Our job-shop customers run small BT30 machining centres and keep asking for an affordable collet chuck holder for drills and end mills up to 10 mm. I want about 5,000 a year at a works cost near €12, to sell around €25. Customers add their own ER16 collet and pull stud. We're an ordinary toolmaking firm: grinding, presswork, milling, welding, turning and heat treatment here, with forging, casting, sintering and plating suppliers nearby.

It has to get past vice jaws, so keep the front 35 mm within a 32 mm circle and the end face within 80 mm of the gauge plane. Under 600 g, for light tool changers. A 10 mm shank should go in at least 30 mm, some people add an M10 stop screw behind it, and coolant comes through at up to 15 bar. They tighten with a 25 mm spanner to 45 N m, and milling pushes sideways with up to 800 N at the end face. Collet seat run-out 0.01 mm at most. It runs to 10,000 rpm, so it should balance to G2.5 as drawn; we won't balance them singly. Undoing it must free the collet without hammering.

Fixed sizes, in mm. BT30 (MAS 403): 7:24 taper, 31.75 at the gauge plane, 48.4 long; flange 46 across, 2 to 22 ahead of that plane; 60° gripper groove centred at 13.6, mouth 8, root 38; two drive slots 16.1 wide, floors 16.3 from the axis; stud pilot 12.5, 7 deep, then M12 to 24. ER16 (ISO 15488): seat mouth 16, 8° a side, with room for the collet 22 deep; nose thread M22 × 1.5. The collet closes by 1 mm, stands 10.3 out of the nose when open, and has a 30° a side front cone and a head 17 across and 4 long, then a groove 2.7 wide and 13.8 across.

**Design reasoning**

**What the brief fixes and what it leaves**

The spindle end and the collet's seat are given. I have to settle the length and thickness between them, how the collet is pushed in and pulled out, and how to hold 0.01 mm of run-out at about €12.

I take some margin on the loads: 54 N m on the nut, for someone leaning on the spanner, and 1 kN sideways at the end face. With an oiled thread and friction of 0.11, the torque per newton of thrust is 0.24 mm for the pitch, plus 0.11 × (12.1 + 14.7) mm for thread and cone, or 3.19 mm in all. So 54 N m gives 54,000 / 3.19 = 17 kN on the collet. That thrust sizes the nut and the nose.

**How far the nose reaches**

The flange ends 22 mm ahead of the gauge plane. I want a 3 mm fillet there, then 35 mm of slender front, and the nut moves back as the collet closes. Closing by 1 mm takes 0.5 / tan 8° = 3.56 mm in the body's seat and 0.5 / tan 30° = 0.87 mm in the nut's, 4.4 mm together. The shortest gauge length is therefore 22 + 3 + 35 + 4.4 = 64.4 mm.

I choose 70 mm with an open collet. Going to the 80 mm limit would raise the lever from the flange from 48 to 58 mm, and bending deflection goes up with its cube, by about 1.8 times.

The neck is 28 mm across, the same as the nut, so whatever clears the nut clears the neck. A neck of 22 mm, straight on from the thread, would be 2.7 times more flexible. A 32 mm neck is stiffer but stands proud of the nut. Taken to 32 mm and 80 mm together, the holder would weigh about 608 g and miss the mass limit.

At the neck's root, 1 kN on 48 mm gives 48 N m. On a 28 mm section with a 10 mm bore that is about 23 MPa. The thread relief is the weaker place: 19.8 mm across with about 11.7 mm of bore, 25.6 mm behind the end face. It sees 38 MPa in bending and up to 88 MPa from the 17 kN thrust, before any notch effect. A notch factor of 3 for its 0.5 mm corners makes that 114 MPa alternating on 264 MPa steady, against a fatigue limit of roughly 500 MPa for 42CrMo4 at 45 HRC.

**One body from bar**

A separate nose screwed or pressed into a shank would save bar, but it puts a joint between the two faces that must run true. The body is one piece, turned from 48 mm bar. That turns about a kilogram of steel into chips. A forging would save some of it, but nearly every face would still be machined, and 5,000 a year has to pay for dies.

The material is 42CrMo4, hardened through to 45 HRC, where it yields at about 1,250 MPa. Carburising to about 58 HRC would wear better on the taper. It costs more, and the €12 aim decides against it.

All threads are cut before hardening. Finishing the nose thread afterwards would add an operation, so I true the ground faces to the hardened thread instead. The front centre is cut in the same chucking as that thread. It is a 60° cone, 16.6 mm across at the mouth of the collet seat. The rear centre is the 60° chamfer on the stud's pilot bore. Taper, flange, groove and neck are ground between these centres, then the collet seat and pilot with the body held by its taper.

Grinding asks for a relief between taper and flange. A 31 mm collar gives the wheel room to run out. The thread relief, 2.3 mm wide with its run-out chamfer, does the same for the threading tool. The drive slots are milled, with round ends, and stop 3 mm short of the flange's front face.

**The bore from end to end**

The seat starts at 16 mm and closes at 8° a side. Carried to the full 22 mm, the cone would be 9.8 mm across and shut out a 10 mm shank. So it ends at 19.6 mm in a 10.5 mm bore, which goes on to 32 mm from the nose. Behind that is 16 mm of M10 thread for the stop screw, open into the coolant passage. The passage is 10.2 mm, the tapping size for the stud's M12, so one drill makes both.

The nose wall is thinnest near the mouth, about 2.2 mm under the thread root. With the same friction, 17 kN along the cone makes about 68 kN square to it, or about 87 MPa over the seat. That is about 310 MPa of hoop stress at the thin wall, which the hardened steel carries.

**Pulling the collet back out**

If friction in the 8° seat rises above tan 8° = 0.14, as it can when dry, the collet stays stuck after the nut is slackened, so the nut has to pull as well as push. A loose eccentric ring in the nut would do it, but it is another piece to make and fit. I cut the lip in the nut itself: a 17.2 mm bore, 1.3 mm off centre, leaves a crescent. On its wide side the crescent reaches to 7.3 mm from the axis, so with the collet open it hooks 1.2 mm behind the head and clears the groove's floor by 0.4 mm. With the collet closed by its full 1 mm, the hook is still 0.7 mm. On the other side the head passes freely, so the collet can be tilted in.

The lip is 1.3 mm thick in a 2.7 mm groove. That leaves 0.3 mm in front of it with the collet open, and about 0.2 mm behind it when fully closed.

The off-centre bore leaves about 3.5 g mm of unbalance. G2.5 at 10,000 rpm allows 2.39 µm × 518 g = 1.2 g mm. A curved pocket in the front face, 2 mm wide and 1.1 mm deep on the crescent's side, takes out the same moment.

**The rest of the nut**

The 30° seat runs from 13.5 to 15.8 mm across, 54 mm² seen end on, so 17 kN bears at about 315 MPa. The hexagon is 25 mm across flats but only 7.7 mm long, with a 45° run-out into a round 28 mm skirt. Full-length flats would halve the wall over the thread, from 3 to 1.5 mm. The weakest ring is behind the lip, where flats and thread relief meet: about 145 mm², or 117 MPa.

With the collet open, 7.3 mm of full thread is engaged, and the shear stress in the thread is about 70 MPa. The lip would meet the nose after 4.7 mm of travel, 0.3 mm more than the collet needs. The skirt is then still 1.9 mm clear of the neck.

The nut is turned from 30 mm bar in one chucking, so thread and cone share an axis, then parted off. Flats and pocket are milled from the front, and the lip from the back. It gets the same steel and hardening as the body, and its seat is ground on a threaded arbor.

**Putting it together**

Nothing is bought in but steel. Wash and dry both pieces, oil the thread, check run-out with a master collet and pin, take them out, run the nut on by hand until it stops, and pack. The customer fits stud, collet and cutter.

**Check against the brief**

- End face within 80 mm: met, 70 mm at the longest.
- Front 35 mm within 32 mm: met. It is 28 mm across for 40.6 mm with the collet fully closed.
- Under 600 g: met, 518 g.
- 10 mm shank 30 mm in: met, at least 37.9 mm from the end face.
- Stop screw: met, 16 mm of M10.
- Coolant at 15 bar: to be tested. The passage is open throughout, but nothing in the holder seals. The customer's bored stud and sealed collet must do that, and a stop screw, if fitted, must be bored too.
- 45 N m and 800 N: met by calculation, at 54 N m and 1 kN. The highest estimate for these loads is 900 MPa, at the nut's mouth, against a yield of 1,250 MPa.
- BT30 and ER16 fits, 25 mm spanner: met as drawn.
- Run-out of 0.01 mm: to be tested on ground pieces.
- G2.5 at 10,000 rpm: met as drawn. Real pieces are to be sampled, since a 5 µm offset of the whole mass is already 2.6 g mm. The limit allows 2.4 µm, so tolerances that keep to it must be worked out first, or the buyer asked about single balancing.
- Freeing the collet: to be tested. The lip pulls it out as the nut unscrews, but a dry, stuck collet may need 3 kN, which I estimate at 1,130 MPa at the lip's root. That is close to yield, so the root must be recalculated with its 0.3 mm fillet before release. If it doesn't hold, the lip must be thicker, for which the collet's groove leaves less than 0.5 mm, or give way to a separate ring.
- €12: not costed, so not shown. Bar, machining, hardening and grinding have to be priced before release. Through-hardening, the lip cut in the nut, the thread left as hardened and no single balancing all serve it.

Besides the lip's root, three weak spots stay open. The taper is softer than a carburised one, and the buyer has yet to be asked whether its wear will do. The thread flanks keep any hardening distortion, which needs a limit and a gauge. The local pressure at the edge of the nut's mouth is high, estimated at 900 MPa, and must be worked out for the collet's real contact.

design.py (build123d, millimetres) builds the pieces and their assembly, and ends with product, the parts list, where each made piece names the folder of its shop programs. Its other words: bodies: what moves as one, the first standing still; joints: a tree, each at 0 in the pose drawn; lifted: off the floor for this move; stops: copies that meet at the end of a range; order: each copy with the way it comes from, and how far; show: about six seconds of the product at work; stands: false if it is held, hung or bolted down; mounted: what a wall, door or bench holds; comes_out: pulls right out; part_of: the larger machine; yearly: how many are made in a year; spec: the ratings, loads, sizes and flows of such a product.

FILE: design.py
"""BT30-ER16-70 collet chuck holder: body and hexagon nut, as sold. Collet and pull stud are the user's."""
from math import radians, tan

from build123d import *


# Shank, MAS 403 BT30. The body's z = 0 is the gauge plane, and the taper points up.
GAUGE_D, TAPER, TAPER_L = 31.75, 7 / 24, 48.4
COLLAR_D, COLLAR_RAMP = 31, 0.6
FLANGE_D, FLANGE_BACK, FLANGE_FRONT = 46, -2, -22
GROOVE_D, GROOVE_W, GROOVE_Z, GROOVE_ANGLE = 38, 8, -13.6, 30  # the angle is each flank's
SLOT_W, SLOT_FLOOR, SLOT_L, SLOT_CHAMFER = 16.1, 16.3, 17, 0.5
EDGE_R, ROOT_R, EDGE_BREAK = 1, 0.5, 0.3
CENTRE_ANGLE = 60  # both mouths of the bore are centres for grinding

# Pull stud seat, MAS 403; depths from the small end
PILOT_D, PILOT_L, PILOT_CHAMFER = 12.5, 5.5, 0.6
UNDERCUT_D, UNDERCUT_W = 13, 1.5  # ends the counterbore at 7
STUD_M, STUD_PITCH, STUD_DEPTH = 12, 1.75, 28  # 24 of full thread and the tap's lead
PASSAGE_D, PASSAGE_DEPTH = 10.2, 60  # coolant passage

# The collet that the holder takes, ISO 15488 ER16; it stands out of the nose by COLLET_OUT when open
COLLET_D, COLLET_HEAD_L, COLLET_OUT = 17, 4, 10.3
GAUGE_LENGTH = 70  # gauge plane to the nut's face, with an open collet
EMPTY_LENGTH = 65.4  # the same as it stands, with no collet

# Neck, and the nose to ISO 15488 ER16; depths from the nose
NECK_D, NECK_R, NECK_EDGE_R = 28, 3, 0.5
NOSE_M, NOSE_PITCH, THREAD_L = 22, 1.5, 13  # fit 6H/6g
RELIEF_D, RELIEF_W = 19.8, 2.3  # thread relief
SEAT_D, SEAT_ANGLE = 16, 8
CLEAR_D, CLEAR_DEPTH = 10.5, 32  # carries the collet's room on past its 22 of depth, and passes a 10 mm shank
STOP_M, STOP_PITCH = 10, 1.5  # thread for a length stop screw

# Nut, ER16 type A. Its z = 0 is its front face.
NUT_D, NUT_L, NUT_R = 28, 19, 2
FLATS, FLAT_COUNT, FLAT_L = 25, 6, 7.7
MOUTH_D, CONE_ANGLE = 13.5, 30
RECESS_D, RECESS_W = 17.4, 1.3  # room for the collet's head
LIP_D, LIP_OFFSET = 17.2, 1.3  # bore of the extractor lip
LIP_FRONT, LIP_BACK = 4.3, 5.6  # the lip stays clear in the groove of an open or a fully closed collet
LIP_ROOT_R, LIP_LEAD = 0.3, 0.3
BALANCE_R, BALANCE_W, BALANCE_DEPTH, BALANCE_ARC = 10.5, 2, 1.1, 120  # pocket that cancels the lip's unbalance
NUT_RELIEF_D, NUT_RELIEF_W = 22.4, 3

TIP_D = GAUGE_D - TAPER * TAPER_L
ROOT_W = GROOVE_W - (FLANGE_D - GROOVE_D) * tan(radians(GROOVE_ANGLE))
SLOT_EDGE = (FLANGE_D**2 - SLOT_W**2) ** 0.5 / 2
NOSE_Z = COLLET_OUT - GAUGE_LENGTH
NOSE_CHAMFER = (NOSE_M - RELIEF_D) / 2
THREAD_END = NOSE_Z + THREAD_L
NECK_END = THREAD_END + RELIEF_W
SEAT_L = (SEAT_D - CLEAR_D) / 2 / tan(radians(SEAT_ANGLE))
RECESS_Z = LIP_FRONT - RECESS_W
CONE_D = COLLET_D - 2 * (COLLET_HEAD_L - RECESS_Z) * tan(radians(CONE_ANGLE))
MOUTH_L = COLLET_HEAD_L - (COLLET_D - MOUTH_D) / 2 / tan(radians(CONE_ANGLE))
LIP_CUT = LIP_FRONT - LIP_ROOT_R


def half_section(*points):
    """A face to revolve about z, from (diameter, z) or (diameter, z, corner radius) points."""
    with BuildSketch(Plane.XZ) as section:
        Polygon(*[(d / 2, z) for d, z, *_ in points], align=None)
        for d, z, *radius in points:
            if radius:
                fillet(section.vertices().sort_by_distance((d / 2, z))[0], radius[0])
    return section.sketch


def make_body():
    with BuildPart() as body:
        # Taper, collar, flange, neck and threaded nose
        revolve(half_section(
            (0, TAPER_L), (TIP_D, TAPER_L, EDGE_R), (GAUGE_D, 0),
            (COLLAR_D, -COLLAR_RAMP), (COLLAR_D, FLANGE_BACK, ROOT_R),
            (FLANGE_D, FLANGE_BACK, EDGE_R), (FLANGE_D, FLANGE_FRONT, EDGE_R),
            (NECK_D, FLANGE_FRONT, NECK_R), (NECK_D, NECK_END, NECK_EDGE_R),
            (RELIEF_D, NECK_END, ROOT_R), (RELIEF_D, THREAD_END + NOSE_CHAMFER, ROOT_R), (NOSE_M, THREAD_END),
            (NOSE_M, NOSE_Z + NOSE_CHAMFER), (RELIEF_D, NOSE_Z), (0, NOSE_Z)), Axis.Z)

        # V groove for the tool changer's gripper
        revolve(half_section(
            (FLANGE_D, GROOVE_Z + GROOVE_W / 2), (GROOVE_D, GROOVE_Z + ROOT_W / 2, ROOT_R),
            (GROOVE_D, GROOVE_Z - ROOT_W / 2, ROOT_R), (FLANGE_D, GROOVE_Z - GROOVE_W / 2)), Axis.Z, mode=Mode.SUBTRACT)

        # From the small end: centre, the stud's pilot, undercut and thread, and the coolant passage
        with Locations((0, 0, TAPER_L)):
            CounterSinkHole(PILOT_D / 2, PILOT_D / 2 + PILOT_CHAMFER, PILOT_L, CENTRE_ANGLE)
            Hole(STUD_M / 2, STUD_DEPTH)
            Hole(PASSAGE_D / 2, PASSAGE_DEPTH)
        with Locations((0, 0, TAPER_L - PILOT_L - UNDERCUT_W / 2)):
            Cylinder(UNDERCUT_D / 2, UNDERCUT_W, mode=Mode.SUBTRACT)

        # From the nose: collet seat, centre, clearance bore and stop thread
        with Locations(Plane.XY.offset(NOSE_Z).reverse()):
            CounterSinkHole(CLEAR_D / 2, SEAT_D / 2, CLEAR_DEPTH, 2 * SEAT_ANGLE)
            CounterSinkHole(CLEAR_D / 2, SEAT_D / 2 + EDGE_BREAK, SEAT_L, CENTRE_ANGLE)
            Hole(STOP_M / 2, TAPER_L - PASSAGE_DEPTH - NOSE_Z)

        # Two drive slots with round ends and chamfered sides
        with BuildSketch(Plane.YZ.offset(SLOT_FLOOR)):
            with Locations((0, FLANGE_BACK)):
                SlotOverall(2 * SLOT_L, SLOT_W, rotation=90)
        slot = extrude(amount=FLANGE_D / 2, mode=Mode.PRIVATE)
        with PolarLocations(0, 2):
            add(slot, mode=Mode.SUBTRACT)
        with BuildSketch(Plane.XY.offset(FLANGE_BACK)):
            with GridLocations(2 * SLOT_EDGE, SLOT_W, 2, 2):
                RegularPolygon(SLOT_CHAMFER, 4)
        extrude(amount=GROOVE_Z - FLANGE_BACK, mode=Mode.SUBTRACT)
    return body.part


def make_nut():
    with BuildPart() as nut:
        # Skirt outside; inside the thread, its relief, the lip, the recess and the 30 degree seat
        revolve(half_section(
            (MOUTH_D, 0), (NUT_D - 2 * EDGE_BREAK, 0), (NUT_D, EDGE_BREAK), (NUT_D, NUT_L, NUT_R),
            (NOSE_M + 2 * EDGE_BREAK, NUT_L), (NOSE_M, NUT_L - EDGE_BREAK), (NOSE_M, LIP_BACK + NUT_RELIEF_W),
            (NUT_RELIEF_D, LIP_BACK + NUT_RELIEF_W), (NUT_RELIEF_D, LIP_BACK, ROOT_R),
            (MOUTH_D, LIP_BACK), (MOUTH_D, LIP_FRONT), (RECESS_D, LIP_FRONT, LIP_ROOT_R), (RECESS_D, RECESS_Z),
            (CONE_D, RECESS_Z), (MOUTH_D, MOUTH_L)), Axis.Z)

        # The lip's bore is off centre, with a lead-in: the crescent that it leaves hooks into the collet's groove
        with Locations((LIP_OFFSET, 0, LIP_BACK)):
            CounterSinkHole(LIP_D / 2, LIP_D / 2 + LIP_LEAD, LIP_BACK - LIP_CUT, 90)

        # Balance pocket in the front face, on the crescent's side
        with BuildSketch():
            with BuildLine():
                arc = CenterArc((0, 0), BALANCE_R, 180 - BALANCE_ARC / 2, BALANCE_ARC)
            SlotArc(arc, BALANCE_W)
        extrude(amount=BALANCE_DEPTH, mode=Mode.SUBTRACT)

        # Spanner flats, each running out at 45 degrees
        with BuildSketch(Plane.XZ):
            Polygon((FLATS / 2, 0), (FLATS, 0), (FLATS, FLAT_L + FLATS / 2), (FLATS / 2, FLAT_L), align=None)
        flat = extrude(amount=NUT_D / 2, both=True, mode=Mode.PRIVATE)
        with PolarLocations(0, FLAT_COUNT):
            add(flat, mode=Mode.SUBTRACT)
    return nut.part


if __name__ == "__main__":
    assembly = Compound(children=[
        Location((0, 0, EMPTY_LENGTH)) * make_body(),  # Body-1
        Location((0, 0, 0)) * make_nut(),  # Nut-1
    ])

STEEL = "alloy steel 42CrMo4"
HRC = 45
TURN = 360 / NOSE_PITCH  # degrees of the nut for each mm
NUT_HOME = LIP_BACK - NOSE_Z - EMPTY_LENGTH  # the lip meets the nose; with a collet, the cutter's shank stops the nut first
NUT_OFF = NUT_HOME + NUT_L - LIP_BACK  # the nut leaves the nose
COLLET_OPEN = GAUGE_LENGTH - EMPTY_LENGTH  # 4.4 of the way back from here closes a collet by its full 1 mm


def thread(male, d, pitch, start, end):
    return {"male": male, "d": d, "pitch": pitch, "from": [0, 0, start], "to": [0, 0, end]}


product = {
    "name": "BT30-ER16-70 collet chuck holder",
    "yearly": 5000,
    "pieces": {
        "Body": {"folder": "body", "material": STEEL, "finish": "steel", "threads": [
            thread(True, NOSE_M, NOSE_PITCH, NOSE_Z, THREAD_END),
            thread(False, STUD_M, STUD_PITCH, TAPER_L - PILOT_L - UNDERCUT_W, TAPER_L - STUD_DEPTH),
            thread(False, STOP_M, STOP_PITCH, NOSE_Z + CLEAR_DEPTH, TAPER_L - PASSAGE_DEPTH)]},
        "Nut": {"folder": "nut", "material": STEEL, "finish": "steel", "threads": [
            thread(False, NOSE_M, NOSE_PITCH, NUT_L, LIP_BACK + NUT_RELIEF_W)]},
    },
    "bodies": {"holder": ["Body-1"], "nut": ["Nut-1"]},
    "joints": [{"name": "unscrew", "type": "screw", "on": "holder", "moves": "nut", "at": [0, 0, LIP_BACK], "axis": [0, 0, -1],
                "pitch": NOSE_PITCH, "range": [NUT_HOME * TURN, NUT_OFF * TURN], "comes_out": True, "lifted": True}],
    "stops": [{"joint": "unscrew", "at": NUT_HOME * TURN, "between": ["Nut-1", "Body-1"]}],
    "order": [{"put": ["Body-1"]}, {"put": ["Nut-1"], "from": [0, 0, -1], "travel": NUT_L}],  # screwed on by hand
    "show": [{"move": {"unscrew": NUT_OFF * TURN}, "seconds": 2.5},
             {"move": {"unscrew": COLLET_OPEN * TURN}, "seconds": 1.5},
             {"move": {"unscrew": 0}, "seconds": 2}],
    "part_of": "machining centre", "stands": False, "mounted": ["Body-1"],
    "spec": {
        "size": [FLANGE_D, FLANGE_D, EMPTY_LENGTH + TAPER_L],
        "grams": 518,
        "mates": [["Body-1", "BT30 holder"], ["Body-1", "BT30 stud seat"], ["Body-1", "ER16 chuck"], ["Nut-1", "ER16 nut"]],
        "loads": [{"joint": "unscrew", "newton_metres": 54},  # spanner
                  {"on": "Nut-1", "newtons": 17000, "way": [0, 0, -1], "at": [0, 0, RECESS_Z]},  # the collet's thrust at that torque
                  {"on": "Nut-1", "newtons": 1000, "way": [1, 0, 0], "at": [0, 0, 0]}],  # side force in milling
        # The holder has no seal of its own: the user's bored stud and sealed collet close the passage's ends
        "flows": [{"of": "coolant", "bar": 20, "in": [0, 0, EMPTY_LENGTH + TAPER_L - 1], "out": [0, 0, 1], "bore": 4}],
    },
}
